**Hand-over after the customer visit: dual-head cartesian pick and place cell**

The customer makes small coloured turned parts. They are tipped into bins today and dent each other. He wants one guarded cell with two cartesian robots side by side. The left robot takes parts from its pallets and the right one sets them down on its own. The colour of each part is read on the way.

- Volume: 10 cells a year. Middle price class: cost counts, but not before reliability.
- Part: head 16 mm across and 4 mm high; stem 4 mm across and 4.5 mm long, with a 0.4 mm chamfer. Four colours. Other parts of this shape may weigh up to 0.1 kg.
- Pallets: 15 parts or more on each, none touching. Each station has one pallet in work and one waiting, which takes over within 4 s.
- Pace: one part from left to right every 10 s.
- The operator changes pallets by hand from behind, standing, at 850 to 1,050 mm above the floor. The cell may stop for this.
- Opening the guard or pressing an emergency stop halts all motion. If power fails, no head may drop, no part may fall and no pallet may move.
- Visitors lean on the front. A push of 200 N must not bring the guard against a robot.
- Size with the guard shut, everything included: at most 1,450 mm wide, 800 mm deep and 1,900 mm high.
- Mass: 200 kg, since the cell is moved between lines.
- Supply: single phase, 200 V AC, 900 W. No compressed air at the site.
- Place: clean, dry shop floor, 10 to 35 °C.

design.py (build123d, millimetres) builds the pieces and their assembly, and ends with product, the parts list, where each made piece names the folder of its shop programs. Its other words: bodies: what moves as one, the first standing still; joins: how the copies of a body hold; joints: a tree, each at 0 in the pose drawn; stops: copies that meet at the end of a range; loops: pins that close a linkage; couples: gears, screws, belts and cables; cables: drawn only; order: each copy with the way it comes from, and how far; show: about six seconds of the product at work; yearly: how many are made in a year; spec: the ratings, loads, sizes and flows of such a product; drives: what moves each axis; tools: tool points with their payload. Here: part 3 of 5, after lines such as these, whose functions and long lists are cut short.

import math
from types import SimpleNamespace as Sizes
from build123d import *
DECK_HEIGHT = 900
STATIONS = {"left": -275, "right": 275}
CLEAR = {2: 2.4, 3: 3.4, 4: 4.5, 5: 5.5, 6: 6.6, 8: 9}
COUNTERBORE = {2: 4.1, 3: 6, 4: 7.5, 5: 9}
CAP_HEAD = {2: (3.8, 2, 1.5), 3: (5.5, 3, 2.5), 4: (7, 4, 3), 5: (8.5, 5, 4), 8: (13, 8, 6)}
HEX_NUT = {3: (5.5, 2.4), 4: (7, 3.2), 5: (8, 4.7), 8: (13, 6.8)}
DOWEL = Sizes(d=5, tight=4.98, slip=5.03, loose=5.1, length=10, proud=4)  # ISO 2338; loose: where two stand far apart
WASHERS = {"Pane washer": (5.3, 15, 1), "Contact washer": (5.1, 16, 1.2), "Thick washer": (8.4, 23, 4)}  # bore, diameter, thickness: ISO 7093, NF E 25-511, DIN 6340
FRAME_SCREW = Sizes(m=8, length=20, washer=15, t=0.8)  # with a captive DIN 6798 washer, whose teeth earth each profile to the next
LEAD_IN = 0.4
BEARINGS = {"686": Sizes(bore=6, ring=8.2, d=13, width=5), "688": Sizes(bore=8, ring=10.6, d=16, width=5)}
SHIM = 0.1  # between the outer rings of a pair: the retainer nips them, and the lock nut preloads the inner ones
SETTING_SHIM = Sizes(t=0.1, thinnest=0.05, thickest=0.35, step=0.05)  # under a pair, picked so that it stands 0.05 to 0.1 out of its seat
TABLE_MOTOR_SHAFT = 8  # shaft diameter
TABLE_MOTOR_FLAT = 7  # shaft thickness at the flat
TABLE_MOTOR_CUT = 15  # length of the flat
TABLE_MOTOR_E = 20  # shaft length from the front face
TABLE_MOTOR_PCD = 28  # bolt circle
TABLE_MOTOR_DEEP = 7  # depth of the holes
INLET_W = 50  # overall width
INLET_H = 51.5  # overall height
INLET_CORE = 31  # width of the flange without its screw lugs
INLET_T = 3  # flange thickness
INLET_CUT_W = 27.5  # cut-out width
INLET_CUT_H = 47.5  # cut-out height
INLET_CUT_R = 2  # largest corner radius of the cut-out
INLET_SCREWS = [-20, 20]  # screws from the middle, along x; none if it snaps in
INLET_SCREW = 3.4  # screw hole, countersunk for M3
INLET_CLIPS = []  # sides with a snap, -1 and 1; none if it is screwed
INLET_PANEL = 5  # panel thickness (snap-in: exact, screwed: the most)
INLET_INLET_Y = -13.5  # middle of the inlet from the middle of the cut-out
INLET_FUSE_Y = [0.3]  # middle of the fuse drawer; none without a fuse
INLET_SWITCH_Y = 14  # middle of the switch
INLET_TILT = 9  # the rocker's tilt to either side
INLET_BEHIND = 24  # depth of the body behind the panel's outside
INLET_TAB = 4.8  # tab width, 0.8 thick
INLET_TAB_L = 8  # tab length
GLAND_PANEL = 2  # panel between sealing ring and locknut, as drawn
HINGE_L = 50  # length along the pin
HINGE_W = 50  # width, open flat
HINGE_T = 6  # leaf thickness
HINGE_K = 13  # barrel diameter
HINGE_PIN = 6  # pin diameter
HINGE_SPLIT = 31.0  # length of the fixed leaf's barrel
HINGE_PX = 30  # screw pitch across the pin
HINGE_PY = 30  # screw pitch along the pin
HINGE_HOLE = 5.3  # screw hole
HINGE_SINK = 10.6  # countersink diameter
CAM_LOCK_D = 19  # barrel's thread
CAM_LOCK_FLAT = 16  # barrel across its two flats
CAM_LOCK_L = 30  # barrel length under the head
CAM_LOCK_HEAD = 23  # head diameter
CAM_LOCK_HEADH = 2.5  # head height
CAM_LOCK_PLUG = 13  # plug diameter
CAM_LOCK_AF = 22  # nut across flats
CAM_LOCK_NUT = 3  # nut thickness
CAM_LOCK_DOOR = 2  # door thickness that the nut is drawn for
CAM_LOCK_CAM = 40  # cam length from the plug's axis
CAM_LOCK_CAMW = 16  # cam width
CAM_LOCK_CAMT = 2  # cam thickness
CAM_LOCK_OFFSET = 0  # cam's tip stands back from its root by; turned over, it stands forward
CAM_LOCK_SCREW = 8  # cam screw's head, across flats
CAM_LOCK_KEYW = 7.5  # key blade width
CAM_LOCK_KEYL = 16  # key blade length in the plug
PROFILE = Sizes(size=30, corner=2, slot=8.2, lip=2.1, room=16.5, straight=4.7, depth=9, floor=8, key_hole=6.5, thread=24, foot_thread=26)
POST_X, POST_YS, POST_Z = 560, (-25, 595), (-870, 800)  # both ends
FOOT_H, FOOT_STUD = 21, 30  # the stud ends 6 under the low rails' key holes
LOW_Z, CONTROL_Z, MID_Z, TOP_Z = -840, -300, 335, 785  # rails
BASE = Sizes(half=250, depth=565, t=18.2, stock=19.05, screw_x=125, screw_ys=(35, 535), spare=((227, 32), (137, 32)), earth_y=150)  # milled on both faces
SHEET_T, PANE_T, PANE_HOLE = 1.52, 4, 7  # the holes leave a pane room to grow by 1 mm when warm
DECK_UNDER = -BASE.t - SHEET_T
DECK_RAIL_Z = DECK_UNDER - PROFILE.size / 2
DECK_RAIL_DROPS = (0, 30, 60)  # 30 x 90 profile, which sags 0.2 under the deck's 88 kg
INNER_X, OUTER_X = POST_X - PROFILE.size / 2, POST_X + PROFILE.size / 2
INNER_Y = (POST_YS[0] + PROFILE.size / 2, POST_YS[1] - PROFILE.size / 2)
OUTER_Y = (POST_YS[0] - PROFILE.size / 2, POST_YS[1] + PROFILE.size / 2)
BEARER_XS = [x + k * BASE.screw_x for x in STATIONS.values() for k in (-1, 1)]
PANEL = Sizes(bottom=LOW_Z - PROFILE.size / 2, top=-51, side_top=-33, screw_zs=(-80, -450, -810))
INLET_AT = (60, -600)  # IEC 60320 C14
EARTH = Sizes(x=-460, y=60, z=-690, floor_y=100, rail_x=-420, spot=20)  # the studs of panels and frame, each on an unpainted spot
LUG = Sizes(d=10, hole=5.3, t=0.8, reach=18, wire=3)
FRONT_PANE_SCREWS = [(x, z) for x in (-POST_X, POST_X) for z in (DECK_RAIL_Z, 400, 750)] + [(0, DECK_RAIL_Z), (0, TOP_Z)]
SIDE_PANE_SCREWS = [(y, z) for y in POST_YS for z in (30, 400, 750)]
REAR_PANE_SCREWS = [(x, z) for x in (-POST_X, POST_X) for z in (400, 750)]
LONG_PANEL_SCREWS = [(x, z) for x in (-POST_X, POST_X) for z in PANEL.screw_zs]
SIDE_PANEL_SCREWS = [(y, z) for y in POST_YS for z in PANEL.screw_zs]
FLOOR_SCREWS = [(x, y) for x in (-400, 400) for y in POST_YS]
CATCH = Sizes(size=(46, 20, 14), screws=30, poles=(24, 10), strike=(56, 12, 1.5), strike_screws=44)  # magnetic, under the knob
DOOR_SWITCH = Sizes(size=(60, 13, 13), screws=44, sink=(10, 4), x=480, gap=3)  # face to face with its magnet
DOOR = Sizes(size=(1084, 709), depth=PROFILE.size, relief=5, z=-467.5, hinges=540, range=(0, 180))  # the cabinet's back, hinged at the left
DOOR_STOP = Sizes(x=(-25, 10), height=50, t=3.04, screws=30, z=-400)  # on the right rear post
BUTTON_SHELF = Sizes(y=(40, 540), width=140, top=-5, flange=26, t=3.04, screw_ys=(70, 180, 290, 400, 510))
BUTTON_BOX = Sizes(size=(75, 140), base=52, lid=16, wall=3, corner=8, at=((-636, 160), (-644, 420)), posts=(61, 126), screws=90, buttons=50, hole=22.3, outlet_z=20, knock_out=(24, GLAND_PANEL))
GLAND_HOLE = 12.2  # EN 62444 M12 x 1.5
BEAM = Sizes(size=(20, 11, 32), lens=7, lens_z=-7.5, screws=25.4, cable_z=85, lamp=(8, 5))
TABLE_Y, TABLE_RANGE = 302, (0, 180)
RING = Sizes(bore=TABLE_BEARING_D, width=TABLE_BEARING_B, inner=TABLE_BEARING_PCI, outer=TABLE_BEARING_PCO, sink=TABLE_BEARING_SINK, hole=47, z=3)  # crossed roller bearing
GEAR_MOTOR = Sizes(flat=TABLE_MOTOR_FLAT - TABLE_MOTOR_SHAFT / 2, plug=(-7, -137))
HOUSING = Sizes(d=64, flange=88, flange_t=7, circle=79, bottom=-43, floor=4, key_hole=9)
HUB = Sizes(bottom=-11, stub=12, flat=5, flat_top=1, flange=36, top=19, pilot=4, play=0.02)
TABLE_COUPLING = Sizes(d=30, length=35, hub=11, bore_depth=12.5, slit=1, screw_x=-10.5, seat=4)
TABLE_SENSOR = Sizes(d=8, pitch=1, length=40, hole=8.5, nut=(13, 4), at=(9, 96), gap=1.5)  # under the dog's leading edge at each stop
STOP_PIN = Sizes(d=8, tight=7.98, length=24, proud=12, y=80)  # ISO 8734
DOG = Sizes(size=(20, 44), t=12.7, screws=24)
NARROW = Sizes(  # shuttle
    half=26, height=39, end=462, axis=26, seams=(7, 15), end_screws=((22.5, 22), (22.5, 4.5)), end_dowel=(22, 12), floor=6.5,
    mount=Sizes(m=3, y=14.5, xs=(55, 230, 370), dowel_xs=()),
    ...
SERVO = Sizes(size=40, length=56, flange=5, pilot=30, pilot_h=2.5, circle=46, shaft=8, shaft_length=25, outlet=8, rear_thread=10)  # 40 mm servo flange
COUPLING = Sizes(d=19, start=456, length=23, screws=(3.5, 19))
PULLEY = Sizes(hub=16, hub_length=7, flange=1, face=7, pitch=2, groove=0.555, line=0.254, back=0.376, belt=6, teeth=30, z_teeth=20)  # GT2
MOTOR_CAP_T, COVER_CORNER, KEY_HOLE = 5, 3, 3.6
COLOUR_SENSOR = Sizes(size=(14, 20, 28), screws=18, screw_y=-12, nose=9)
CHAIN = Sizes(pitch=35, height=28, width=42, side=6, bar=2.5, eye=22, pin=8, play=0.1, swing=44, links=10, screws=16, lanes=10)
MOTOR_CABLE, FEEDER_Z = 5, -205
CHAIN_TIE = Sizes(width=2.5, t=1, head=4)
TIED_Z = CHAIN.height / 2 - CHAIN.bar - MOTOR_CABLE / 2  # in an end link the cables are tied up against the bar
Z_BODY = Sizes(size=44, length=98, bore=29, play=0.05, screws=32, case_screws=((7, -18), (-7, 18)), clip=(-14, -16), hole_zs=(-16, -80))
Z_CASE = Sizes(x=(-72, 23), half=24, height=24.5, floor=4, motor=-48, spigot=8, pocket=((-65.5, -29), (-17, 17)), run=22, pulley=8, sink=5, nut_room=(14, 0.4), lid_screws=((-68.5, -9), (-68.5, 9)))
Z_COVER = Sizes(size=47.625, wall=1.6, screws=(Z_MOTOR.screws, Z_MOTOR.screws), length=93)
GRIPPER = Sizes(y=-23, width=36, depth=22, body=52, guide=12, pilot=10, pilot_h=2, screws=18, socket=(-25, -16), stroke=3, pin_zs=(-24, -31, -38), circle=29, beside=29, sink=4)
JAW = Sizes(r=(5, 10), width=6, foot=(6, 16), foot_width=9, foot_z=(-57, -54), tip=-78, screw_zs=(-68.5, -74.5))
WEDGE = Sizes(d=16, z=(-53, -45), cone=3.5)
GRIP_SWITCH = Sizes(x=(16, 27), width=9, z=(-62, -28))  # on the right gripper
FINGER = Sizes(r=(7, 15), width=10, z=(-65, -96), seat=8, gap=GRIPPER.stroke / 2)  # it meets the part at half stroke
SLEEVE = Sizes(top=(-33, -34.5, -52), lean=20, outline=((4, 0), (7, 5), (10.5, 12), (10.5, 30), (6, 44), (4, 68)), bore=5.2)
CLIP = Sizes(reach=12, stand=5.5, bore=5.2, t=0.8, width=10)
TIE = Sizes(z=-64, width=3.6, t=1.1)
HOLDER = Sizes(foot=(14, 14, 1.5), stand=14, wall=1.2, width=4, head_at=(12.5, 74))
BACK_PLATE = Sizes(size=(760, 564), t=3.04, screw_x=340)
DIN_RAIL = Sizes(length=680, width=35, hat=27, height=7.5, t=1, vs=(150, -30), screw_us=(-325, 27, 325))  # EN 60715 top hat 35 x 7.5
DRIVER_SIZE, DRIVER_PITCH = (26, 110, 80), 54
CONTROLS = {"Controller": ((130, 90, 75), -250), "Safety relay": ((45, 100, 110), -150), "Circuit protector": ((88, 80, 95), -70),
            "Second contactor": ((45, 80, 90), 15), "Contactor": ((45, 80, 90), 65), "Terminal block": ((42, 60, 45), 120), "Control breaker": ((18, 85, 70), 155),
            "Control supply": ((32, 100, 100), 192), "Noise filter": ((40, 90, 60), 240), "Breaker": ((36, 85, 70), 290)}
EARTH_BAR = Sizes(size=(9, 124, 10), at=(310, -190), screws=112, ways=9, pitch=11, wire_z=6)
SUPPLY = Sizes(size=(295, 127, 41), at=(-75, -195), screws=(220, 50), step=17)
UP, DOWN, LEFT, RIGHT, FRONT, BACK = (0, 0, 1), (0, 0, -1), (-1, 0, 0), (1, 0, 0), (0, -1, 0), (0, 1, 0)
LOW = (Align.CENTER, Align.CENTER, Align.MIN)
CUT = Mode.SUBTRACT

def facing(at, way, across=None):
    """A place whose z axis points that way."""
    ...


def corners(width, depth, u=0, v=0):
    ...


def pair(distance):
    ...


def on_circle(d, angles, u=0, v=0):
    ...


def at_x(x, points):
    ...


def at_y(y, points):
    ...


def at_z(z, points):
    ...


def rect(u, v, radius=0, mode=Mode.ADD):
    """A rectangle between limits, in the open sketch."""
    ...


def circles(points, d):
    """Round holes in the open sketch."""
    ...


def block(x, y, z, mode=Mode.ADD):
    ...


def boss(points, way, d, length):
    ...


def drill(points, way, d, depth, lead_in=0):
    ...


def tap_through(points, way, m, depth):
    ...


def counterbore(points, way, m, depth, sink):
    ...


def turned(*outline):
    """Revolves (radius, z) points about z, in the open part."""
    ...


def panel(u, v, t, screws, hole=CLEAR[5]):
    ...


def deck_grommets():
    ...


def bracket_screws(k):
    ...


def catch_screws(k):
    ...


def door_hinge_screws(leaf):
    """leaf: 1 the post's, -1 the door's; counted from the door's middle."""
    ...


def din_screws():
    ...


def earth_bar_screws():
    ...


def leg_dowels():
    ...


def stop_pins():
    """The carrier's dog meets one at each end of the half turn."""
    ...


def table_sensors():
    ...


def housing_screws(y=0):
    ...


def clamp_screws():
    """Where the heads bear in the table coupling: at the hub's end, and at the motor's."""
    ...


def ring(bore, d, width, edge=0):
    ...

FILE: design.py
def make_table_motor_shaft():
    with BuildPart() as shaft:
        with Locations((0, 0, (TABLE_MOTOR_E - TABLE_MOTOR_DEEP) / 2)):
            Cylinder(TABLE_MOTOR_SHAFT / 2, TABLE_MOTOR_E + TABLE_MOTOR_DEEP)
        chamfer(shaft.edges().group_by(Axis.Z)[-1], 0.4)
        with Locations((TABLE_MOTOR_FLAT, 0, TABLE_MOTOR_E - TABLE_MOTOR_CUT / 2)):
            Box(TABLE_MOTOR_SHAFT, TABLE_MOTOR_SHAFT, TABLE_MOTOR_CUT, mode=Mode.SUBTRACT)  # the flat
    return shaft.part


def pitch_radius(teeth):
    return teeth * PULLEY.pitch / (2 * math.pi)


def make_pulley(teeth, bore):  # of its two set screws, only the one on the flat
    p, r = PULLEY, pitch_radius(teeth) - PULLEY.line
    rim, low, high = max(r + 1.7, p.hub / 2 + 0.2), p.hub_length + p.flange, p.hub_length + p.flange + p.face
    with BuildPart() as pulley:
        turned((bore / 2, LEAD_IN), (bore / 2 + LEAD_IN, 0), (p.hub / 2, 0), (p.hub / 2, p.hub_length), (rim, p.hub_length), (rim, low), (r, low),
               (r, high), (rim, high), (rim, high + p.flange), (bore / 2, high + p.flange))
        with Locations((0, 0, low)), PolarLocations(r - 0.2, teeth):
            Cylinder(p.groove, p.face, align=LOW, mode=CUT)
        tap_through([(0, 0, p.hub_length / 2)], RIGHT, 3, p.hub / 2)
    return pulley.part


def make_belt(teeth, centres):  # teeth on the straight runs only
    r = pitch_radius(teeth)
    with BuildPart() as belt:
        with BuildSketch():
            SlotCenterToCenter(centres, 2 * (r + PULLEY.back))
            SlotCenterToCenter(centres, 2 * (r - PULLEY.line), mode=CUT)
            with GridLocations(PULLEY.pitch, 2 * (r - PULLEY.line - 0.2), centres // PULLEY.pitch - 5, 2):
                Circle(PULLEY.groove)
        extrude(amount=PULLEY.belt / 2, both=True)
    return belt.part


def make_coupling():
    c = COUPLING
    with BuildPart() as coupling:
        Cylinder(c.d / 2, c.length, align=LOW)
        drill([(0, 0, 0)], UP, NARROW.screw.drive, c.length)
        drill([(0, 0, c.length)], DOWN, SERVO.shaft, c.length / 2 + 1)
        for i in range(4):  # slits that let it flex
            block(pair(c.d), ((-1) ** i * c.d, 0), (8 + 2 * i, 8.5 + 2 * i), CUT)
        tap_through([(0, 0, z) for z in c.screws], RIGHT, 3, c.d / 2)
    return coupling.part


def make_table_coupling():  # its two hubs and their spider as one piece
    c = TABLE_COUPLING
    with BuildPart() as coupling:
        boss([(0, 0, 0)], DOWN, c.d, c.length)
        for z, k, d, flat in ((0, -1, HUB.stub - HUB.play, HUB.flat), (-c.length, 1, TABLE_MOTOR_SHAFT, GEAR_MOTOR.flat)):
            with BuildSketch(Plane.XY.offset(z)):
                Circle(d / 2)
                rect((flat, d), pair(d), mode=CUT)
                rect((-c.d, 0), pair(c.slit))
            extrude(amount=k * c.bore_depth, mode=CUT)
            block((-c.d, 0), pair(c.d), (z + k * c.hub, z + k * c.bore_depth), CUT)
        drill(clamp_screws(), BACK, COUNTERBORE[4], c.d)
        drill(clamp_screws(), FRONT, CLEAR[4], c.seat)
        tap_through(clamp_screws(), FRONT, 4, c.d)
    return coupling.part


# ---------------------------------------------------------------- Bought grippers
def guide_screws(angles):
    return on_circle(GRIPPER.circle, [a + GRIPPER.beside for a in angles])


def make_gripper_body(angles):
    g = GRIPPER
    with BuildPart() as body:
        with BuildSketch() as section:
            if len(angles) == 2:
                RectangleRounded(g.width, g.depth, 1.5, rotation=angles[0])
            else:
                Circle(g.width / 2)
            with PolarLocations((g.depth if len(angles) == 2 else g.width) / 2, len(angles), angles[0] + 180 / len(angles)):
                Rectangle(4, 3, mode=CUT)  # sensor grooves
        extrude(amount=-g.body)
        Cylinder(g.pilot / 2 - 0.01, g.pilot_h, align=LOW)
        boss([(0, 0, g.socket[1])], LEFT, 10, -g.socket[0])
        drill([(x, 0, 0) for x in pair(g.screws)], DOWN, 3, 7)
        drill([(-6, -g.width / 2 - 4, z) for z in g.pin_zs], BACK, 2.5, 9)
        drill(at_z(-g.body, guide_screws(angles)), UP, 2, 5)
        drill([(0, 0, -g.body)], UP, WEDGE.d + 0.1, g.body + WEDGE.z[1] + g.stroke)
    return body.part


def make_jaw_guide(angles):
    g, j = GRIPPER, JAW
    with BuildPart() as guide:
        with BuildSketch(Plane.XY.offset(-g.body)):
            if len(angles) == 2:
                RectangleRounded(g.width, g.depth - 2, 1.5, rotation=angles[0])
            else:
                Circle(g.width / 2 - 0.5)
        extrude(amount=-g.guide)
        drill([(0, 0, -g.body)], DOWN, WEDGE.d + 0.1, g.guide)
        counterbore(at_z(-g.body - g.guide, guide_screws(angles)), UP, 2, g.guide, g.sink)
        with Locations(*[Rot(0, 0, a) for a in angles]):
            block((0, g.width), pair(j.foot_width + 0.1), (j.foot_z[0] - 0.05, j.foot_z[1] + 0.05), CUT)
            block((0, g.width), pair(j.width + 0.1), (j.tip, j.foot_z[1]), CUT)
            if len(angles) == 2:
                drill([(x, g.depth / 2, -g.body - g.guide / 2) for x in pair(22)], FRONT, 5, 3)  # sunk screws of the guide
    return guide.part


def make_gripper_wedge():
    w = WEDGE
    with BuildPart() as wedge:
        turned((0, w.z[1]), (w.d / 2, w.z[1]), (w.d / 2, w.z[0]), (w.d / 2 - w.cone, w.z[0] - w.cone), (0, w.z[0] - w.cone))
    return wedge.part


def make_gripper_switch():
    """Tells that the jaws have closed on a part."""
    s = GRIP_SWITCH
    with BuildPart() as switch:
        block(s.x, pair(s.width), s.z)
        fillet(switch.edges().filter_by(Axis.Z).group_by(Axis.X)[-1], 1.5)
        drill([(0, 0, 0)], DOWN, GRIPPER.width, -s.z[0])
    return switch.part


def make_gripper_jaw():
    j = JAW
    with BuildPart() as jaw:
        block(j.r, pair(j.width), (j.tip, j.foot_z[1]))
        block((j.r[0], j.foot[1]), pair(j.width), (FINGER.z[0], j.foot_z[1]))
        block(j.foot, pair(j.foot_width), j.foot_z)
        with BuildSketch(Plane.XZ):  # the ramp that rides on the wedge
            rim = WEDGE.d / 2 + 0.1
            Polygon((0, WEDGE.z[0] - rim), (rim, WEDGE.z[0]), (0, WEDGE.z[0]), align=None)
        extrude(amount=j.foot_width, both=True, mode=CUT)
        tap_through([(j.r[0], 0, z) for z in j.screw_zs], RIGHT, 3, j.r[1] - j.r[0])
    return jaw.part


# ---------------------------------------------------------------- Bought chains and cable fittings
def make_chain_link():
    """Its eyes lie on x = 0 and its pins one pitch on; it bends toward +z. Any link can be screwed down as an end."""
    c = CHAIN
    h, out, inner = c.height / 2, c.width / 2, c.width / 2 - c.side
    middle, lean = out - c.side / 2, h * math.tan(math.radians(c.swing / 2))
    with BuildPart() as link:
        with BuildSketch(Plane.XZ.offset(-out)):  # the end faces stop it straight and at its radius
            Polygon((c.play, -h), (c.pitch - c.play, -h), (c.pitch - c.play, 0), (c.pitch - lean, h), (lean, h), (c.play, 0), align=None)
        extrude(amount=c.side)
        drill([(0, inner, 0)], BACK, c.eye + 4 * c.play, c.side / 2 + c.play)
        boss([(0, out, 0)], FRONT, c.eye, c.side / 2 - c.play)
        drill([(0, out, 0)], FRONT, c.pin + 4 * c.play, c.side)
        drill([(c.pitch, middle - c.play, 0)], BACK, c.eye + 4 * c.play, c.side)
        boss([(c.pitch, inner, 0)], BACK, c.eye, c.side / 2 - c.play)
        boss([(c.pitch, inner, 0)], BACK, c.pin, c.side - 0.5)
        mirror(about=Plane.XZ)
        block((c.pitch / 2 - 10, c.pitch / 2 + 10), (-inner, inner), (-h, c.bar - h))
        block((c.pitch / 2 - 5, c.pitch / 2 + 5), (-inner, inner), (h - c.bar, h))
        drill([(c.pitch / 2, y, -h) for y in pair(c.screws)], UP, CLEAR[4], c.height)
    return link.part


def make_chain_tie():
    """Strain relief: it runs through the two holes of an end link's bar, and round the cables."""
    t, bundle, high = CHAIN_TIE, 3 * MOTOR_CABLE, CHAIN.height / 2
    neck = CHAIN.screws - math.sqrt(CLEAR[4] ** 2 - t.width ** 2)  # drawn against the holes' inner sides
    with BuildPart() as tie:
        with BuildSketch():
            rect(pair(t.head), (high, high + t.head))
            for band, mode in ((t.t, Mode.ADD), (0, CUT)):
                rect(pair(neck + 2 * band), (TIED_Z, high + band), mode=mode)
                with Locations((0, TIED_Z)):
                    SlotOverall(bundle + 2 * band, MOTOR_CABLE + 2 * band, mode=mode)
        extrude(amount=t.width / 2, both=True)
    return tie.part


def make_connector_sleeve():
    """Covers the gripper's plug; its lug lies on the motor cover, over the cable tie."""
    s, face = SLEEVE, -Z_COVER.size / 2
    with BuildPart() as sleeve:
        with BuildPart(mode=Mode.PRIVATE) as body:
            turned((s.bore / 2, 0), *[(r, -z) for r, z in s.outline], (s.bore / 2, -s.outline[-1][1]))
        with Locations(Location(s.top, (0, s.lean, 0))):
            add(body.part)
        x = s.top[0] + (TIE.z - s.top[2]) * math.tan(math.radians(s.lean))
        block((x - 4, x + 4), (face - 4, face), (TIE.z - 5, TIE.z + 5))
        block((x - 20, x + 20), (face - TIE.t, face), (TIE.z - TIE.width / 2, TIE.z + TIE.width / 2), CUT)
    return sleeve.part


def make_cable_tie():
    left, half, body = Z_CASE.motor - Z_COVER.size / 2, Z_COVER.size / 2, Z_BODY.size / 2
    side = [(left, -half), (Z_CASE.motor + half, -half), (body, -body)]
    with BuildPart() as tie:
        with BuildSketch(mode=Mode.PRIVATE) as held:
            Polygon(*side, *[(x, -y) for x, y in side[::-1]], align=None)
            fillet(held.vertices().group_by(Axis.X)[0], COVER_CORNER)
        with BuildSketch():
            add(held.sketch)
            offset(amount=TIE.t)
            rect((left - 5, left), (-16, -10))
            add(held.sketch, mode=CUT)
        extrude(amount=TIE.width / 2, both=True)
    return tie.part


def make_cable_clip():
    with BuildPart() as clip:
        with BuildSketch(Plane.XZ):
            web = CLIP.bore / 2 - CLIP.reach - 0.2
            rect((web, 5), (0, CLIP.t))
            rect((web, web + CLIP.t), (0, CLIP.stand))
            with Locations((-CLIP.reach, CLIP.stand)):
                Circle(CLIP.bore / 2 + CLIP.t)
                Circle(CLIP.bore / 2, mode=CUT)
        extrude(amount=CLIP.width / 2, both=True)
        drill([(0, 0, 0)], UP, CLEAR[3], CLIP.t)
    return clip.part


def make_cable_holder(d, count):
    """Its foot sticks on z = 0, and its eye holds cables that run along y."""
    h = HOLDER
    with BuildPart() as holder:
        Box(*h.foot, align=LOW)
        with BuildSketch(Plane.XZ):
            rect(pair(2 * h.wall), (0, h.stand))
            with Locations((0, h.stand)):
                RectangleRounded(count * d + 2 * h.wall, d + 2 * h.wall, d / 3 + h.wall)
                RectangleRounded(count * d, d, d / 3, mode=CUT)
        extrude(amount=h.width / 2, both=True)
    return holder.part


# ---------------------------------------------------------------- Bought sensors, buttons and controls
def make_beam_sensor():
    w, d, h = BEAM.size
    with BuildPart() as sensor:
        Box(w, d, h)
        fillet(sensor.edges().filter_by(Axis.Y), 2)
        boss([(w / 2, 0, BEAM.lens_z)], RIGHT, BEAM.lens, 0.8)
        drill([(0, -d / 2, z) for z in pair(BEAM.screws)], BACK, 3.2, d)
    return sensor.part


def make_sensor_lamp():
    with BuildPart() as lamp:
        Cylinder(BEAM.lamp[0] / 2, BEAM.lamp[1], align=LOW)
        fillet(lamp.edges().sort_by(Axis.Z)[-1], 3)
    return lamp.part


def make_table_sensor():
    with BuildPart() as sensor:
        boss([(0, 0, 0)], DOWN, TABLE_SENSOR.d, TABLE_SENSOR.length)
        chamfer(sensor.edges().filter_by(GeomType.CIRCLE), 0.6)
    return sensor.part


def colour_sensor_screws():
    return [(-COLOUR_SENSOR.size[0] / 2, COLOUR_SENSOR.screw_y, z) for z in pair(COLOUR_SENSOR.screws)]


def make_colour_sensor():
    (w, d, h), nose = COLOUR_SENSOR.size, COLOUR_SENSOR.nose
    with BuildPart() as sensor:
        with BuildSketch(Plane.YZ):  # the slanted face is its window
            Polygon((0, -h / 2), (0, h / 2), (-d, h / 2), (-d, nose - h / 2), (nose / 2 - d, -h / 2), align=None)
        extrude(amount=w / 2, both=True)
        drill(colour_sensor_screws(), RIGHT, 3, 8)
    return sensor.part


def make_door_switch():
    """Switch or magnet; the active face is on top."""
    s = DOOR_SWITCH
    holes = [(x, 0, s.size[2]) for x in pair(s.screws)]
    with BuildPart() as switch:
        Box(*s.size, align=LOW)
        fillet(switch.edges().filter_by(Axis.Z), 2)
        drill(holes, DOWN, CLEAR[5], s.size[2])
        drill(holes, DOWN, *s.sink)
    return switch.part


def hinge_helper(side, low, high):
    """A leaf whose barrel reaches from low to high along the pin."""
    inner = HINGE_K / 2 + 0.3
    with BuildPart() as leaf:
        with Locations((side * (HINGE_W / 2 + inner) / 2, 0, HINGE_T / 2)):
            Box(HINGE_W / 2 - inner, HINGE_L, HINGE_T)
        fillet(leaf.edges().filter_by(Axis.Z).sort_by(lambda e: side * e.center().X)[-2:], 3)
        chamfer(leaf.faces().sort_by(Axis.Z)[-1].edges().sort_by(lambda e: side * e.center().X)[1:], 0.6)
        with Locations((side * (inner + 0.1) / 2, (low + high) / 2, HINGE_T / 2)):
            Box(inner + 0.1, high - low, HINGE_T)
        with Locations(Location((0, (low + high) / 2, HINGE_K / 2), (90, 0, 0))):
            Cylinder(HINGE_K / 2, high - low)
            Cylinder(HINGE_PIN / 2 + 0.02, high - low, mode=Mode.SUBTRACT)
        with Locations((side * HINGE_PX / 2, -HINGE_PY / 2, HINGE_T), (side * HINGE_PX / 2, HINGE_PY / 2, HINGE_T)):
            CounterSinkHole(HINGE_HOLE / 2, HINGE_SINK / 2, counter_sink_angle=90)
    return leaf.part


def make_hinge_fixed_leaf(hand):
    """hand: 1 left, -1 right. The longer barrel holds the friction cartridge."""
    return hinge_helper(-hand, -HINGE_L / 2, HINGE_SPLIT - HINGE_L / 2)


def make_hinge_moving_leaf(hand):
    return hinge_helper(hand, HINGE_SPLIT - HINGE_L / 2 + 0.2, HINGE_L / 2)


def make_hinge_pin():
    with BuildPart() as pin:
        with Locations(Location((0, 0, HINGE_K / 2), (90, 0, 0))):
            Cylinder(HINGE_PIN / 2, HINGE_L - 1)
    return pin.part


def make_knob():
    with BuildPart() as knob:
        turned((0, 0), (7, 0), (6, 12), (12.5, 17), (12.5, 21), (9, 24), (0, 24))
        drill([(0, 0, 0)], UP, 5, 10)
    return knob.part


def make_catch():
    c = CATCH
    with BuildPart() as catch:
        Box(*c.size, align=LOW)
        fillet(catch.edges().filter_by(Axis.Z), 2)
        with Locations((0, 0, c.size[2] / 2)):
            block(pair(c.poles[0]), (0, PROFILE.size / 2 - c.strike[2]), pair(c.poles[1]))
        drill([(x, 0, 0) for x in pair(c.screws)], UP, CLEAR[5], c.size[2])
    return catch.part


def make_catch_strike():
    return panel(*map(pair, CATCH.strike[:2]), CATCH.strike[2], [(u, 0) for u in pair(CATCH.strike_screws)])


def make_cam_lock_barrel():
    with BuildPart() as barrel:
        Cylinder(CAM_LOCK_D / 2, CAM_LOCK_L, align=(Align.CENTER, Align.CENTER, Align.MAX))
        Box(CAM_LOCK_D, CAM_LOCK_FLAT, 2 * CAM_LOCK_L, mode=Mode.INTERSECT)
        Cylinder(CAM_LOCK_HEAD / 2, CAM_LOCK_HEADH, align=(Align.CENTER, Align.CENTER, Align.MIN))
        chamfer(barrel.edges().group_by(Axis.Z)[-1], 0.4 * CAM_LOCK_HEADH)
        Cylinder(CAM_LOCK_PLUG / 2 + 0.05, 3 * CAM_LOCK_L, mode=Mode.SUBTRACT)
    return barrel.part


def make_cam_lock_plug():
    root = -CAM_LOCK_L - 0.2  # the cam's near side
    with BuildPart() as plug:
        with Locations((0, 0, CAM_LOCK_HEADH)):
            Cylinder(CAM_LOCK_PLUG / 2, CAM_LOCK_HEADH + CAM_LOCK_L + 0.2, align=(Align.CENTER, Align.CENTER, Align.MAX))
            Box(2.3, CAM_LOCK_KEYW + 0.3, 2 * CAM_LOCK_KEYL + 1, mode=Mode.SUBTRACT)  # keyway
        with BuildSketch(Plane.XY.offset(root - CAM_LOCK_CAMT)):
            Circle(CAM_LOCK_CAMW / 2)
            Rectangle(CAM_LOCK_CAMW / 2 + 4, CAM_LOCK_CAMW, align=(Align.MIN, Align.CENTER))
        extrude(amount=CAM_LOCK_CAMT)
        with Locations((CAM_LOCK_CAMW / 2 + 2, 0, root)):  # the step of an offset cam
            Box(CAM_LOCK_CAMT, CAM_LOCK_CAMW, CAM_LOCK_OFFSET + CAM_LOCK_CAMT, align=(Align.MIN, Align.CENTER, Align.MAX))
        with Locations((CAM_LOCK_CAMW / 2 + 2, 0, root - CAM_LOCK_OFFSET)):
            Box(CAM_LOCK_CAM - CAM_LOCK_CAMW / 2 - 2, CAM_LOCK_CAMW, CAM_LOCK_CAMT, align=(Align.MIN, Align.CENTER, Align.MAX))
        fillet(plug.edges().filter_by(Axis.Z).group_by(Axis.X)[-1], 3)
        with BuildSketch(Plane.XY.offset(root - 5.5)):
            RegularPolygon(CAM_LOCK_SCREW / 2, 6, major_radius=False)
        extrude(amount=5.5 - CAM_LOCK_CAMT)  # the cam's screw
    return plug.part


def make_cam_lock_nut():
    with BuildPart() as nut:
        with BuildSketch(Plane.XY.offset(-CAM_LOCK_DOOR - CAM_LOCK_NUT)):
            RegularPolygon(CAM_LOCK_AF / 2, 6, major_radius=False)
            Circle(CAM_LOCK_D / 2 + 0.05, mode=Mode.SUBTRACT)
        extrude(amount=CAM_LOCK_NUT)
    return nut.part


def box_shell(height, open_top):
    b = BUTTON_BOX
    with BuildPart() as shell:
        with BuildSketch():
            RectangleRounded(*b.size, b.corner)
        extrude(amount=height)
        fillet(shell.edges().group_by(Axis.Z)[0 if open_top else -1], 2)
        chamfer(shell.edges().group_by(Axis.Z)[-1 if open_top else 0], 0.6)
        with BuildSketch(Plane.XY.offset(b.wall if open_top else 0)):
            RectangleRounded(b.size[0] - 2 * b.wall, b.size[1] - 2 * b.wall, b.corner - b.wall)
            circles(corners(*b.posts), 12)
        extrude(amount=height - b.wall, mode=CUT)
    return shell.part


def make_button_box():
    b = BUTTON_BOX
    with BuildPart() as box:
        add(box_shell(b.base, True))
        drill(at_z(b.base, corners(*b.posts)), DOWN, 4, 10)
        drill([(0, y, 0) for y in pair(b.screws)], UP, CLEAR[4], b.wall)
        drill([(0, b.size[1] / 2, b.outlet_z)], FRONT, GLAND_HOLE, b.wall)
        drill([(0, b.size[1] / 2 - b.knock_out[1], b.outlet_z)], FRONT, b.knock_out[0], b.wall)
    return box.part


def make_button_lid(ys):
    b = BUTTON_BOX
    with BuildPart() as lid:
        add(box_shell(b.lid, False))
        counterbore(at_z(b.lid, corners(*b.posts)), DOWN, 4, b.lid, CAP_HEAD[4][1])
        drill([(0, y, b.lid) for y in ys], DOWN, b.hole, b.wall)
    return lid.part


def make_button_body(collar, cap=0, handle=0):
    """A 22 mm panel device (IEC 60947-5-1) with its contacts; the collar seats on z = 0."""
    with BuildPart() as body:
        turned((0, -14), (11, -14), (11, 0), (14.75, 0), (14.75, collar - 1), (13.75, collar), (0, collar))
        block(pair(10), pair(19), (-44, -14))
        if cap:
            boss([(0, 0, collar)], UP, 23, cap)
        if handle:
            block(pair(7), pair(22), (collar, collar + handle))
    return body.part


def make_mushroom():
    with BuildPart() as head:
        turned((0, 0), (12, 0), (12, 3), (20, 5), (20, 17), (0, 17))
        fillet(head.edges().filter_by(GeomType.CIRCLE).sort_by(Axis.Z)[-1], 6)
    return head.part


def make_button_ring():
    return ring(22, 29, 6, 0.5)


def make_din_rail():
    r = DIN_RAIL
    with BuildPart() as rail:
        with BuildSketch(Plane.YZ):
            rect(pair(r.hat), (0, r.height))
            rect(pair(r.width), (r.height - r.t, r.height))
            rect(pair(r.hat - 2 * r.t), (r.t, r.height), mode=CUT)
        extrude(amount=r.length / 2, both=True)
        drill([(u, 0, 0) for u in r.screw_us], UP, CLEAR[4], r.t)
    return rail.part


def make_din_unit(size):
    """A case that snaps on the top hat rail, with a row of plugs above and below and a recessed front."""
    (w, h, d), r = size, DIN_RAIL
    with BuildPart() as unit:
        with BuildSketch(Plane.YZ):
            rect(pair(h - 12), (3, d), 2)
            rect(pair(r.width + 0.1), (r.height - r.t, r.height), mode=CUT)
            rect(pair(r.width - 1), (0, r.height), mode=CUT)
        extrude(amount=w / 2, both=True)
        block(pair(w - 4), pair(h), (14, d - 6))
        block(pair(w - 8), pair(h / 2), (d - 1, d), CUT)
    return unit.part


def make_power_supply():
    w, d, h = SUPPLY.size
    with BuildPart() as supply:
        Box(w, d, h, align=LOW)
        block((w / 2 - SUPPLY.step, w / 2), pair(d), (h / 2, h), CUT)  # terminals
        drill([(-w / 4, 0, h)], DOWN, 60, 2)  # fan
        drill(at_z(0, corners(*SUPPLY.screws)), UP, 4, 4)
    return supply.part

def make_inlet_inlet():
    floor = INLET_T - 16.5  # the pins stand on it
    with BuildPart() as inlet:
        with BuildSketch():
            RectangleRounded(INLET_CORE, INLET_H, 2)
            for x in INLET_SCREWS:
                with Locations((x, 0)):
                    Circle(INLET_W / 2 - abs(x))
            make_hull()
        extrude(amount=INLET_T)
        with BuildSketch():
            RectangleRounded(INLET_CUT_W - 0.4, INLET_CUT_H - 0.4, INLET_CUT_R + 0.3)
        extrude(amount=-INLET_BEHIND)
        with BuildSketch(Plane.XY.offset(INLET_T)):
            with Locations((0, INLET_INLET_Y)):
                Polygon((-12.3, -8.3), (12.3, -8.3), (12.3, 3.3), (7.3, 8.3), (-7.3, 8.3), (-12.3, 3.3), align=None)
        extrude(amount=-16.5, mode=Mode.SUBTRACT)
        with Locations((-7, INLET_INLET_Y - 2, floor - 0.5), (7, INLET_INLET_Y - 2, floor - 0.5), (0, INLET_INLET_Y + 2, floor - 0.5)):
            Box(2, 4, 15.5, align=(Align.CENTER, Align.CENTER, Align.MIN))
        with Locations((-7, INLET_INLET_Y - 2, -INLET_BEHIND), (7, INLET_INLET_Y - 2, -INLET_BEHIND), (0, INLET_INLET_Y + 2, -INLET_BEHIND), *[(x, INLET_SWITCH_Y + y, -INLET_BEHIND) for x in (-4, 4) for y in (-3.5, 3.5)]):
            Box(0.8, INLET_TAB, 2 * INLET_TAB_L)
        with Locations((0, INLET_SWITCH_Y, INLET_T)):
            Box(19.2, 13, 18, mode=Mode.SUBTRACT)  # the rocker's well
        for x in INLET_SCREWS:
            with Locations((x, 0, INLET_T)):
                CounterSinkHole(INLET_SCREW / 2, 3.2)
        for side in INLET_CLIPS:  # snaps that spring out behind the panel
            with BuildSketch(Plane.XZ):
                Polygon((side * (INLET_CUT_W / 2 - 0.5), -INLET_PANEL - 0.1), (side * (INLET_CUT_W / 2 + 1), -INLET_PANEL - 0.1), (side * (INLET_CUT_W / 2 - 0.5), -INLET_PANEL - 7), align=None)
            extrude(amount=4, both=True)
        for y in INLET_FUSE_Y:
            with BuildSketch(Plane.XY.offset(INLET_T)):
                with Locations((0, y)):
                    Rectangle(24, 8)
                    Rectangle(23, 7, mode=Mode.SUBTRACT)
                with Locations((0, y - 3)):
                    Rectangle(7, 2)  # notch to pull the drawer out
            extrude(amount=-1.5, mode=Mode.SUBTRACT)
    return inlet.part


def make_inlet_rocker():
    with BuildPart() as rocker:
        with BuildSketch(Plane.XZ):
            Polygon((-8.8, 3.2), (0, 1.8), (8.8, 3.2), (8.2, -3), (-8.2, -3), align=None)
        extrude(amount=6.3, both=True)
    return rocker.part.moved(Location((0, INLET_SWITCH_Y, INLET_T - 1), (0, -INLET_TILT, 0)))


def earth_ways():
    return [((EARTH_BAR.ways - 1) / 2 - i) * EARTH_BAR.pitch for i in range(EARTH_BAR.ways)]


def make_earth_bar():
    b = EARTH_BAR
    with BuildPart() as bar:
        Box(*b.size, align=LOW)
        boss([(0, v, b.size[2]) for v in earth_ways()], UP, 6, 2.5)  # terminal screws
        drill([(0, v, 0) for v in pair(b.screws)], UP, CLEAR[4], b.size[2])
    return bar.part


def make_earth_lug():
    with BuildPart() as lug:
        Cylinder(LUG.d / 2, LUG.t, align=LOW)
        block((0, LUG.reach), pair(4), (0, LUG.t))
        block((LUG.reach / 2, LUG.reach), pair(5), (0, 5))
        Hole(LUG.hole / 2)
    return lug.part


# ---------------------------------------------------------------- Putting it together
PLACES, BODIES = {}, {"frame": []}
JOINS, ORDER, JOINTS, STOPS, LOOPS, COUPLES, DRIVES, TOOLS, CABLES = [], [], [], [], [], [], [], [], []


def numbers(v):
    return [round(c, 4) + 0.0 for c in v]


class Fitter:
    """Places copies in its own coordinates, on one body, and notes the order in which they come."""

    def __init__(self, frame, body, steps):
        self.frame, self.body, self.steps = frame, body, steps

    def at(self, place=Location(), body=None):
        return Fitter(self.frame * place, body or self.body, self.steps)

    def aside(self):
        return Fitter(self.frame, self.body, [])

    def point(self, p):
        return numbers((self.frame * Pos(Vector(p))).position)

    def way(self, v):
        return numbers(((self.frame * Pos(Vector(v))).position - self.frame.position).normalized())

    def copy(self, piece, place):
        PLACES.setdefault(piece, []).append(self.frame * place)
        name = f"{piece}-{len(PLACES[piece])}"
        BODIES.setdefault(self.body, []).append(name)
        return name

    def coming(self, way, travel):
        """way: the side that it comes from, a list of moves from its place outward, or how it is formed in place."""
        if isinstance(way, list):
            return {"path": [numbers(Vector(self.way(move)) * Vector(move).length) for move in way]}
        return {"in_place": way} if isinstance(way, str) else {"from": self.way(way), "travel": travel}

    def many(self, piece, places, way=UP, travel=60):
        names = [self.copy(piece, place) for place in places]
        self.steps.append({"put": list(names), **self.coming(way, travel)})
        return names

    def put(self, piece, place=Location(), way=UP, travel=60, **joins):
        name = self.many(piece, [place], way, travel)[0]
        JOINS.extend([name, other, kind] for kind, other in joins.items())
        return name

    def also(self, piece, place=Location()):
        """Another part of the unit that came last."""
        self.steps[-1]["put"].append(name := self.copy(piece, place))
        return name

    def fit(self, name, group, way=UP, travel=60):
        self.steps += [{"group": name, "steps": group.steps}, {"put": ["@" + name], **self.coming(way, travel)}]

    def screws(self, size, points, way=UP, kind="Cap screw", sunk=0):
        return self.many(f"{kind} {size}", [facing(p, way) for p in points], way, int(size.split("x")[1]) + sunk + 2)

    def nuts(self, m, points, way, kind="Nut"):
        return self.many(f"{kind} M{m}", [facing(p, way) for p in points], way, 10)

    def washers(self, piece, points, way):
        """Gives the points on top of them."""
        self.many(piece, [facing(p, way) for p in points], way, 15)
        return [Vector(p) + Vector(way) * WASHERS[piece][2] for p in points]

    def pane_screws(self, size, points, way):
        self.screws(size, self.washers("Pane washer", points, way), way, "Button screw")

    def pane_nuts(self, points, way):
        self.nuts(5, self.washers("Pane washer", points, way), way, "Insert nut")

    def frame_screws(self, points, way):
        self.many("Frame screw", [facing(p, way) for p in points], way, FRAME_SCREW.length + 2)

    def dowels(self, pin, points, way, seat):
        for p in points:
            self.put("Dowel" if pin is DOWEL else "Small dowel", facing(p, way) * Pos(0, 0, pin.proud - pin.length), way, pin.length, press=seat)

    def gland(self, point, way, wall):
        place = facing(point, way)
        self.put("Gland body", place, way, 15)
        self.also("Gland seal", place)
        self.also("Gland dome nut", place)
        self.put("Gland locknut", place * Pos(0, 0, GLAND_PANEL - wall), -Vector(way), 10)

    def hammer_nuts(self, points, face, slot, travel):
        """Points lie on the profile's face; the nuts slide in from the slot's end."""
        self.many("Hammer nut", [facing(Vector(p) - Vector(face) * PROFILE.lip, face, slot) for p in points], slot, travel)

    def joint(self, name, kind, at, axis, limits=None, **more):
        """A joint on this body; gives the fitter of the body that it moves."""
        JOINTS.append({"name": name, "type": kind, "on": self.body, "moves": name, "at": self.point(at), "axis": self.way(axis), **({"range": list(limits)} if limits else {}), **more})
        return self.at(body=name)

    def bearing(self, size, place, shaft, way):
        self.put(f"Bearing {size} outer ring", place, way, 30)
        return self.at(body=shaft.body).also(f"Bearing {size} inner ring", place)

    def bearing_pair(self, size, floor, shaft, way):
        """Two bearings with a shim between them, stacked on the setting shim of a seat that opens that way."""
        seat, width = facing(floor, way), BEARINGS[size].width
        self.put(f"Setting shim {size}", seat * Pos(0, 0, -SETTING_SHIM.t), way, 30)
        self.bearing(size, seat, shaft, way)
        self.put(f"Shim {size}", seat * Pos(0, 0, width), way, 30)
        self.bearing(size, seat * Pos(0, 0, width + SHIM), shaft, way)

    def via(self, point, way):
        return [[self.body, self.point(point), self.way(way)]]

    def run(self, d, *points):
        """A stretch of cable from corner to corner, each rounded to three and a half diameters."""
        p = [Vector(q) for q in points]
        ways = [(b - a).normalized() for a, b in zip(p, p[1:])]
        stops = [(p[0], ways[0])]
        for corner, before, after in zip(p[1:], ways, ways[1:]):
            back = 3.5 * d * math.tan(math.radians(before.get_angle(after)) / 2)
            if (corner - before * back - stops[-1][0]).dot(before) > 0.5:
                stops.append((corner - before * back, before))
            stops.append((corner + after * back, after))
        return [self.via(*stop)[0] for stop in stops + [(p[-1], ways[-1])]]


def cable(d, *stretches, finish="black rubber"):
    CABLES.append({"d": d, "finish": finish, "through": [stop for stretch in stretches for stop in stretch]})


cell = Fitter(Pos(0, 0, DECK_HEIGHT), "frame", ORDER)
controls = cell.at(facing((0, INNER_Y[0] + BACK_PLATE.t, (LOW_Z + CONTROL_Z) / 2), BACK, LEFT))
DRIVERS = {"right X": "Servo driver", "right Y": "Servo driver", "right Z": "Stepper driver", "right grip": "Stepper driver", "right table": "Table driver", "shuttle": "Servo driver",
           "left X": "Servo driver", "left Y": "Servo driver", "left Z": "Stepper driver", "left grip": "Stepper driver", "left table": "Table driver"}
EARTHED = ("inlet", "left base", "left panel", "right panel", "right base", "front panel", "door", "frame", "floor")  # the earth bar's ways, from the top
DRIVER_US = {axis: (i - (len(DRIVERS) - 1) / 2) * DRIVER_PITCH for i, axis in enumerate(DRIVERS)}


def upright(y):
    """For sheets drawn in x and z; their thickness runs toward the front."""
    return facing((0, y, 0), FRONT, RIGHT)


def sideways(x):
    """For sheets drawn in y and z; their thickness runs to the right."""
    return facing((x, 0, 0), RIGHT, BACK)


def long_rail(bench, piece, y, z, *nuts, drops=(0,)):
    """nuts: the x of each hammer nut and the face that it lies in."""
    bench.put(piece, Pos(0, y, z), RIGHT, 2 * INNER_X)
    for xs, face in nuts:
        bench.hammer_nuts([Vector(x, y, z) + Vector(face) * PROFILE.size / 2 for x in xs], face, RIGHT, 2 * INNER_X)
    for k in (-1, 1):
        bench.frame_screws([(k * (INNER_X + PROFILE.lip), y, z - drop) for drop in drops], (k, 0, 0))


def cross_rails(bench, xs, z, piece="Side rail", nut_ys=()):
    bench.many(piece, [Pos(x, 0, z) for x in xs])
    if nut_ys:
        bench.hammer_nuts([(-OUTER_X, y, z) for y in nut_ys], LEFT, BACK, INNER_Y[1])
    for k, y in zip((-1, 1), INNER_Y):
        bench.frame_screws([(x, y + k * PROFILE.lip, z) for x in xs], (0, k, 0))


def fit_long_rail(name, y, z, *nuts):
    """The heads of a rail's end screws slide down the posts' slots."""
    bench = cell.aside()
    long_rail(bench, "Long rail", y, z, *nuts)
    cell.fit(name, bench, UP, POST_Z[1] - z + PROFILE.size)


def fit_side_rails(name, z, nut_ys=()):
    for side, k in (("left", -1), ("right", 1)):
        bench = cell.aside()
        cross_rails(bench, [k * POST_X], z, nut_ys=nut_ys if k < 0 else ())
        cell.fit(f"{side} {name}", bench, UP, POST_Z[1] - z + PROFILE.size)


def earth_wire(name, *points, start=()):
    """From points in the cabinet, up or down to the height of its way, and across to the earth bar."""
    b = EARTH_BAR
    end = Vector(controls.point((b.at[0] + b.size[0] / 2, b.at[1] + earth_ways()[EARTHED.index(name)], b.wire_z))) - Vector(0, 0, DECK_HEIGHT)
    x, y, _ = points[-1]
    beside = min(x, end.X - 30)
    turns = dict.fromkeys([(x, y), (beside, y), (beside, end.Y)] if abs(y - end.Y) > 20 else [(x, y)])
    cable(3, start, cell.run(3, *points, *at_z(end.Z, turns), end), finish="green plastic")


def earth_stud(f, name, at, inward, along, sheet=0, slack=()):
    """A lug on a sprung washer whose teeth cut through the coat, under a nut where it lies on sheet.

    along is the way its wire leaves; slack lists the points of a loop that lets the piece swing."""
    stud = f.at(facing(at, inward, along))
    if sheet:
        stud.screws("M5x10", [(0, 0, -sheet)], DOWN, "Button screw")
    lug = stud.at(Pos(*stud.washers("Contact washer", [(0, 0, 0)], UP)))
    lug.put("Earth lug", travel=10)
    if sheet:
        lug.nuts(5, [(0, 0, LUG.t)], UP)
    else:
        lug.screws("M5x10", [(0, 0, LUG.t)], UP, "Button screw")
    lead = [(LUG.reach, 0, LUG.wire)] + ([] if along[2] else [(2 * LUG.reach, 0, 2 * LUG.wire)])
    if slack:
        earth_wire(name, *slack, start=lug.via(lead[0], RIGHT))
    else:
        earth_wire(name, *[Vector(lug.point(p)) - Vector(0, 0, DECK_HEIGHT) for p in lead])


def build_cabinet():
    front, rear = POST_YS
    feet = [(x, y) for x in (-POST_X, POST_X) for y in POST_YS]
    height = POST_Z[1] - POST_Z[0]
    cell.many("Levelling foot", [Pos(x, y, FOOT_H - DECK_HEIGHT) for x, y in feet])
    cell.many("Nut M8", [Pos(x, y, POST_Z[0] - HEX_NUT[8][1]) for x, y in feet])
    cell.many("Post", [Pos(x, y, 0) for x, y in feet])
    cell.hammer_nuts(at_y(OUTER_Y[0], LONG_PANEL_SCREWS + [p for p in FRONT_PANE_SCREWS if p[0]]), FRONT, UP, height)
    cell.hammer_nuts(at_y(OUTER_Y[1], [(x, DOOR.z + z) for x, z in door_hinge_screws(1)] + REAR_PANE_SCREWS), BACK, UP, height)
    for k in (-1, 1):
        cell.hammer_nuts(at_x(k * OUTER_X, SIDE_PANEL_SCREWS + SIDE_PANE_SCREWS), (k, 0, 0), UP, height)
    floor, plate = (sorted({x for x, _ in FLOOR_SCREWS}), DOWN), (pair(2 * BACK_PLATE.screw_x), BACK)
    fit_long_rail("front low rail", front, LOW_Z, floor, ([EARTH.rail_x, *plate[0]], BACK))
    fit_long_rail("rear low rail", rear, LOW_Z, floor)
    fit_side_rails("low rail", LOW_Z)
    stop = [(POST_X, DOOR_STOP.z + v) for v in pair(DOOR_STOP.screws)]
    cell.hammer_nuts(at_y(INNER_Y[1], stop), FRONT, UP, height)
    cell.put("Door stop", Pos(POST_X, 0, DOOR_STOP.z) * upright(INNER_Y[1]), FRONT)
    cell.screws("M5x10", at_y(INNER_Y[1] - DOOR_STOP.t, stop), FRONT, "Button screw")
    fit_long_rail("control rail", front, CONTROL_Z, plate)
    cell.put("Floor panel", Pos(0, 0, PANEL.bottom - SHEET_T), FRONT, 700)
    cell.screws("M5x8", at_z(PANEL.bottom - SHEET_T, FLOOR_SCREWS), DOWN, "Button screw")
    earth_stud(cell, "floor", (EARTH.x, EARTH.floor_y, PANEL.bottom), UP, FRONT, SHEET_T)
    earth_stud(cell, "frame", (EARTH.rail_x, INNER_Y[0], LOW_Z), BACK, UP)
    build_controls()
    deck = cell.aside()
    cross_rails(deck, BEARER_XS, DECK_RAIL_Z, "Bearer")
    long_rail(deck, "Deck rail", front, DECK_RAIL_Z, ([0], FRONT), drops=DECK_RAIL_DROPS)
    long_rail(deck, "Deck rail", rear, DECK_RAIL_Z, ([x for k in (-1, 1) for x in bracket_screws(k) + catch_screws(k)], UP), drops=DECK_RAIL_DROPS)
    cell.fit("deck frame", deck, UP, POST_Z[1] - DECK_RAIL_Z + DECK_RAIL_DROPS[-1] + PROFILE.size)
    fit_side_rails("deck rail", DECK_UNDER, BUTTON_SHELF.screw_ys)
    sheet = cell.put("Deck sheet", Pos(0, 0, DECK_UNDER), UP, 850)
    for hole in deck_grommets():
        cell.put("Grommet", Pos(*hole, -BASE.t), UP, 10, snap=sheet)


def build_controls():
    bench = controls.aside()
    bench.put("Back plate")
    rails = bench.many("Top hat rail", [Pos(0, v, 0) for v in DIN_RAIL.vs])
    bench.screws("M4x8", at_z(DIN_RAIL.t, din_screws()), UP, "Button screw")
    bench.put("Earth bar", Pos(*EARTH_BAR.at))
    bench.screws("M4x18", at_z(EARTH_BAR.size[2], earth_bar_screws()))
    bench.nuts(4, at_z(-BACK_PLATE.t, din_screws() + earth_bar_screws()), DOWN)
    bench.put("Power supply", Pos(*SUPPLY.at))
    bench.screws("M4x6", at_z(-BACK_PLATE.t, corners(*SUPPLY.screws, *SUPPLY.at)), DOWN, "Button screw")
    for axis, piece in DRIVERS.items():
        bench.put(piece, Pos(DRIVER_US[axis], DIN_RAIL.vs[0]), UP, 20, snap=rails[0])
    for unit, (_, u) in CONTROLS.items():
        bench.put(unit.removeprefix("Second ").capitalize(), Pos(u, DIN_RAIL.vs[1]), UP, 20, snap=rails[1])
    cell.fit("controls", bench, [(0, 60, 0), (0, 0, POST_Z[1] - POST_Z[0])])
    controls.screws("M5x10", at_z(0, corners(2 * BACK_PLATE.screw_x, CONTROL_Z - LOW_Z)), UP, "Button screw", sunk=120)


def plug(unit, side, u=0, w=30):
    """Where a cable meets the upper (1) or lower (-1) row of plugs of a driver or control unit."""
    (size, middle), v = ((DRIVER_SIZE, DRIVER_US[unit]), DIN_RAIL.vs[0]) if unit in DRIVERS else (CONTROLS[unit], DIN_RAIL.vs[1])
    return Vector(middle + u, v + side * size[1] / 2, w)


def jumper(d, a, b, v, finish):
    cable(d, controls.run(d, a, (a.X, v, a.Z), (b.X, v, b.Z), b), finish=finish)


def feeder(d, start, to, *onward):
    """From a plug on the back plate, across the cabinet to under the point "to", and on through the given points of the cell."""
    level = FEEDER_Z - 6 * len(FEEDERS)
    FEEDERS.append(start)
    lead = [start] if start.Y > DIN_RAIL.vs[0] else [start, (start.X, 50, start.Z), (start.X, 50, 125)]
    points = [Vector(controls.point(p)) - Vector(0, 0, DECK_HEIGHT) for p in lead]
    return cell.run(d, *points, (points[-1].X, points[-1].Y, level), (to[0], to[1], level), to, *onward)


def wire_controls():
    terminals = lambda v: Vector(SUPPLY.at[0] + SUPPLY.size[0] / 2, SUPPLY.at[1] + v, 12)
    inlet = Vector(OUTER_X + SHEET_T - INLET_BEHIND - INLET_TAB_L, INLET_AT[1] - (LOW_Z + CONTROL_Z) / 2, INLET_AT[0] - INNER_Y[0] - BACK_PLATE.t)
    a, switch = plug("Breaker", -1), inlet + (0, INLET_SWITCH_Y + 3.5, 4)
    cable(6, controls.run(6, switch, switch - (80, 0, 0), (400, -110, a.Z), (a.X, -110, a.Z), a), finish="grey plastic")
    earth_wire("inlet", *[(x, INLET_AT[0], INLET_AT[1] + INLET_INLET_Y + 2) for x in (-inlet.X, 50 - inlet.X)])
    jumper(6, plug("Breaker", 1), plug("Noise filter", 1), 50, "grey plastic")
    for unit, v, finish in (("Noise filter", -35, "grey plastic"), ("Terminal block", 25, "red plastic")):
        a, b = plug(unit, -1), terminals(v)
        cable(7, controls.run(7, a, (a.X, b.Y, b.Z), b), finish=finish)
    jumper(6, plug("Noise filter", -1, 0, 45), plug("Control supply", -1, 0, 45), -105, "grey plastic")
    jumper(7, plug("Terminal block", 1), plug("Contactor", 1), 40, "red plastic")
    jumper(7, plug("Contactor", -1, 5, 40), plug("Second contactor", -1, -5, 40), -100, "red plastic")
    jumper(7, plug("Second contactor", 1), plug("Circuit protector", 1, 34), 40, "red plastic")
    axes = list(DRIVERS)
    for i, axis in enumerate(axes):  # each driver has its own channel and lead
        a, b = plug("Circuit protector", 1, 6 * i - 36, 45), plug(axis, -1, 0, 45)
        if abs(a.X - b.X) > 28:
            jumper(4, a, b, 84 - 4.5 * abs(i - 3.5), "red plastic")
        else:
            cable(4, controls.via(a, BACK), controls.via(b, BACK), finish="red plastic")
    jumper(4, plug("Control supply", 1, 0, 20), plug("Control breaker", 1, 0, 20), 36, "blue plastic")
    jumper(3, plug("Control breaker", -1, -3, 50), plug("Safety relay", -1, 14, 50), -108, "blue plastic")
    jumper(3, plug("Control breaker", -1, 3, 50), plug("Controller", -1, 30, 50), -116, "blue plastic")
    for unit, w in (("Second contactor", 60), ("Contactor", 70)):  # coil and mirror contact
        jumper(4, plug("Safety relay", -1, 14, w), plug(unit, -1, -10, w), -98, "yellow plastic")
    jumper(3, plug("Safety relay", -1, -14, 50), plug("Controller", -1, 50, 50), -98, "yellow plastic")
    for unit, u, w, finish in (("Safety relay", -16, 20, "blue plastic"), ("Controller", 8, 60, "grey plastic")):  # logic supply with enable, and the bus
        jumper(4, plug(unit, 1, u, w), plug(axes[0], -1, -6, w), 62, finish)
        for a, b in zip(axes, axes[1:]):
            jumper(4, plug(a, -1, 6, w), plug(b, -1, -6, w), 75, finish)


def build_base(station, side):
    """Gives the two stop pins."""
    s, bench = TABLE_SENSOR, station.aside()
    plate = bench.put(f"{side.capitalize()} base plate")
    pins = [bench.put("Stop pin", Pos(x, TABLE_Y + y, STOP_PIN.proud - STOP_PIN.length), press=plate) for x, y in stop_pins()]
    bench.dowels(DOWEL, at_z(0, leg_dowels()), UP, plate)
    earth_stud(bench, f"{side} base", (0, BASE.earth_y, -BASE.t), DOWN, FRONT)
    face, holes = HUB.top - DOG.t - s.gap, [(x, TABLE_Y + y) for x, y in table_sensors()]
    bench.many("Table sensor", [Pos(p) for p in at_z(face, holes)])
    for z, way in ((0, UP), (-BASE.t, DOWN)):
        bench.many("Sensor nut", [facing(p, way) for p in at_z(z, holes)], way, 25)
    for i, (x, y) in enumerate(holes):
        cable(3, feeder(3, plug("Controller", 1, (-44 if side == "left" else -58) + 7 * i), (STATIONS[side] + x, y, face - s.length)))
    station.fit(f"{side} base", bench, UP, 950)
    under = [(x, y, DECK_UNDER - PROFILE.size) for x in pair(2 * BASE.screw_x) for y in BASE.screw_ys]
    station.screws("M8x45", station.washers("Thick washer", under, DOWN), DOWN)  # the washers bridge the bearers' slots
    return pins


def build_table_drive(table, name):
    """Housing, gear motor, bearing and hub are put together on the bench, and drop into the base plate as one."""
    h, unit = HOUSING, table.aside()
    unit.put("Table housing")
    motor = unit.put("Table motor gearbox", Pos(0, 0, h.bottom), DOWN)
    unit.also("Table motor", Pos(0, 0, h.bottom))
    shaft = unit.at(body=name).also("Table motor shaft", Pos(0, 0, h.bottom))
    unit.screws("M3x10", at_z(h.bottom + h.floor, on_circle(TABLE_MOTOR_PCD, range(45, 360, 90))), sunk=-h.bottom)
    spindle = unit.at(body=name).aside()
    spindle.at(body=table.body).put("Table bearing outer ring", Pos(0, 0, RING.z))
    spindle.also("Table bearing inner ring", Pos(0, 0, RING.z))
    hub = spindle.put("Table hub")
    coupling = spindle.put("Table coupling", way=DOWN, clamp=hub)
    spindle.screws("M4x12", clamp_screws()[:1], BACK, sunk=10)
    unit.fit(f"{name} spindle", spindle)
    unit.screws("M3x16", at_z(RING.z + RING.width - RING.sink, on_circle(RING.outer, range(0, 360, 60))))
    unit.at(body=name).screws("M4x12", clamp_screws()[1:], BACK, sunk=h.d / 2)
    JOINS.append([coupling, shaft, "clamp"])
    table.fit(f"{name} drive", unit, UP, 200)
    table.screws("M4x16", at_z(h.flange_t, housing_screws()))
    DRIVES.append({"joint": name, "by": [motor, shaft], "rated": 3, "peak": 4.5, "speed": 120, "brake": True})
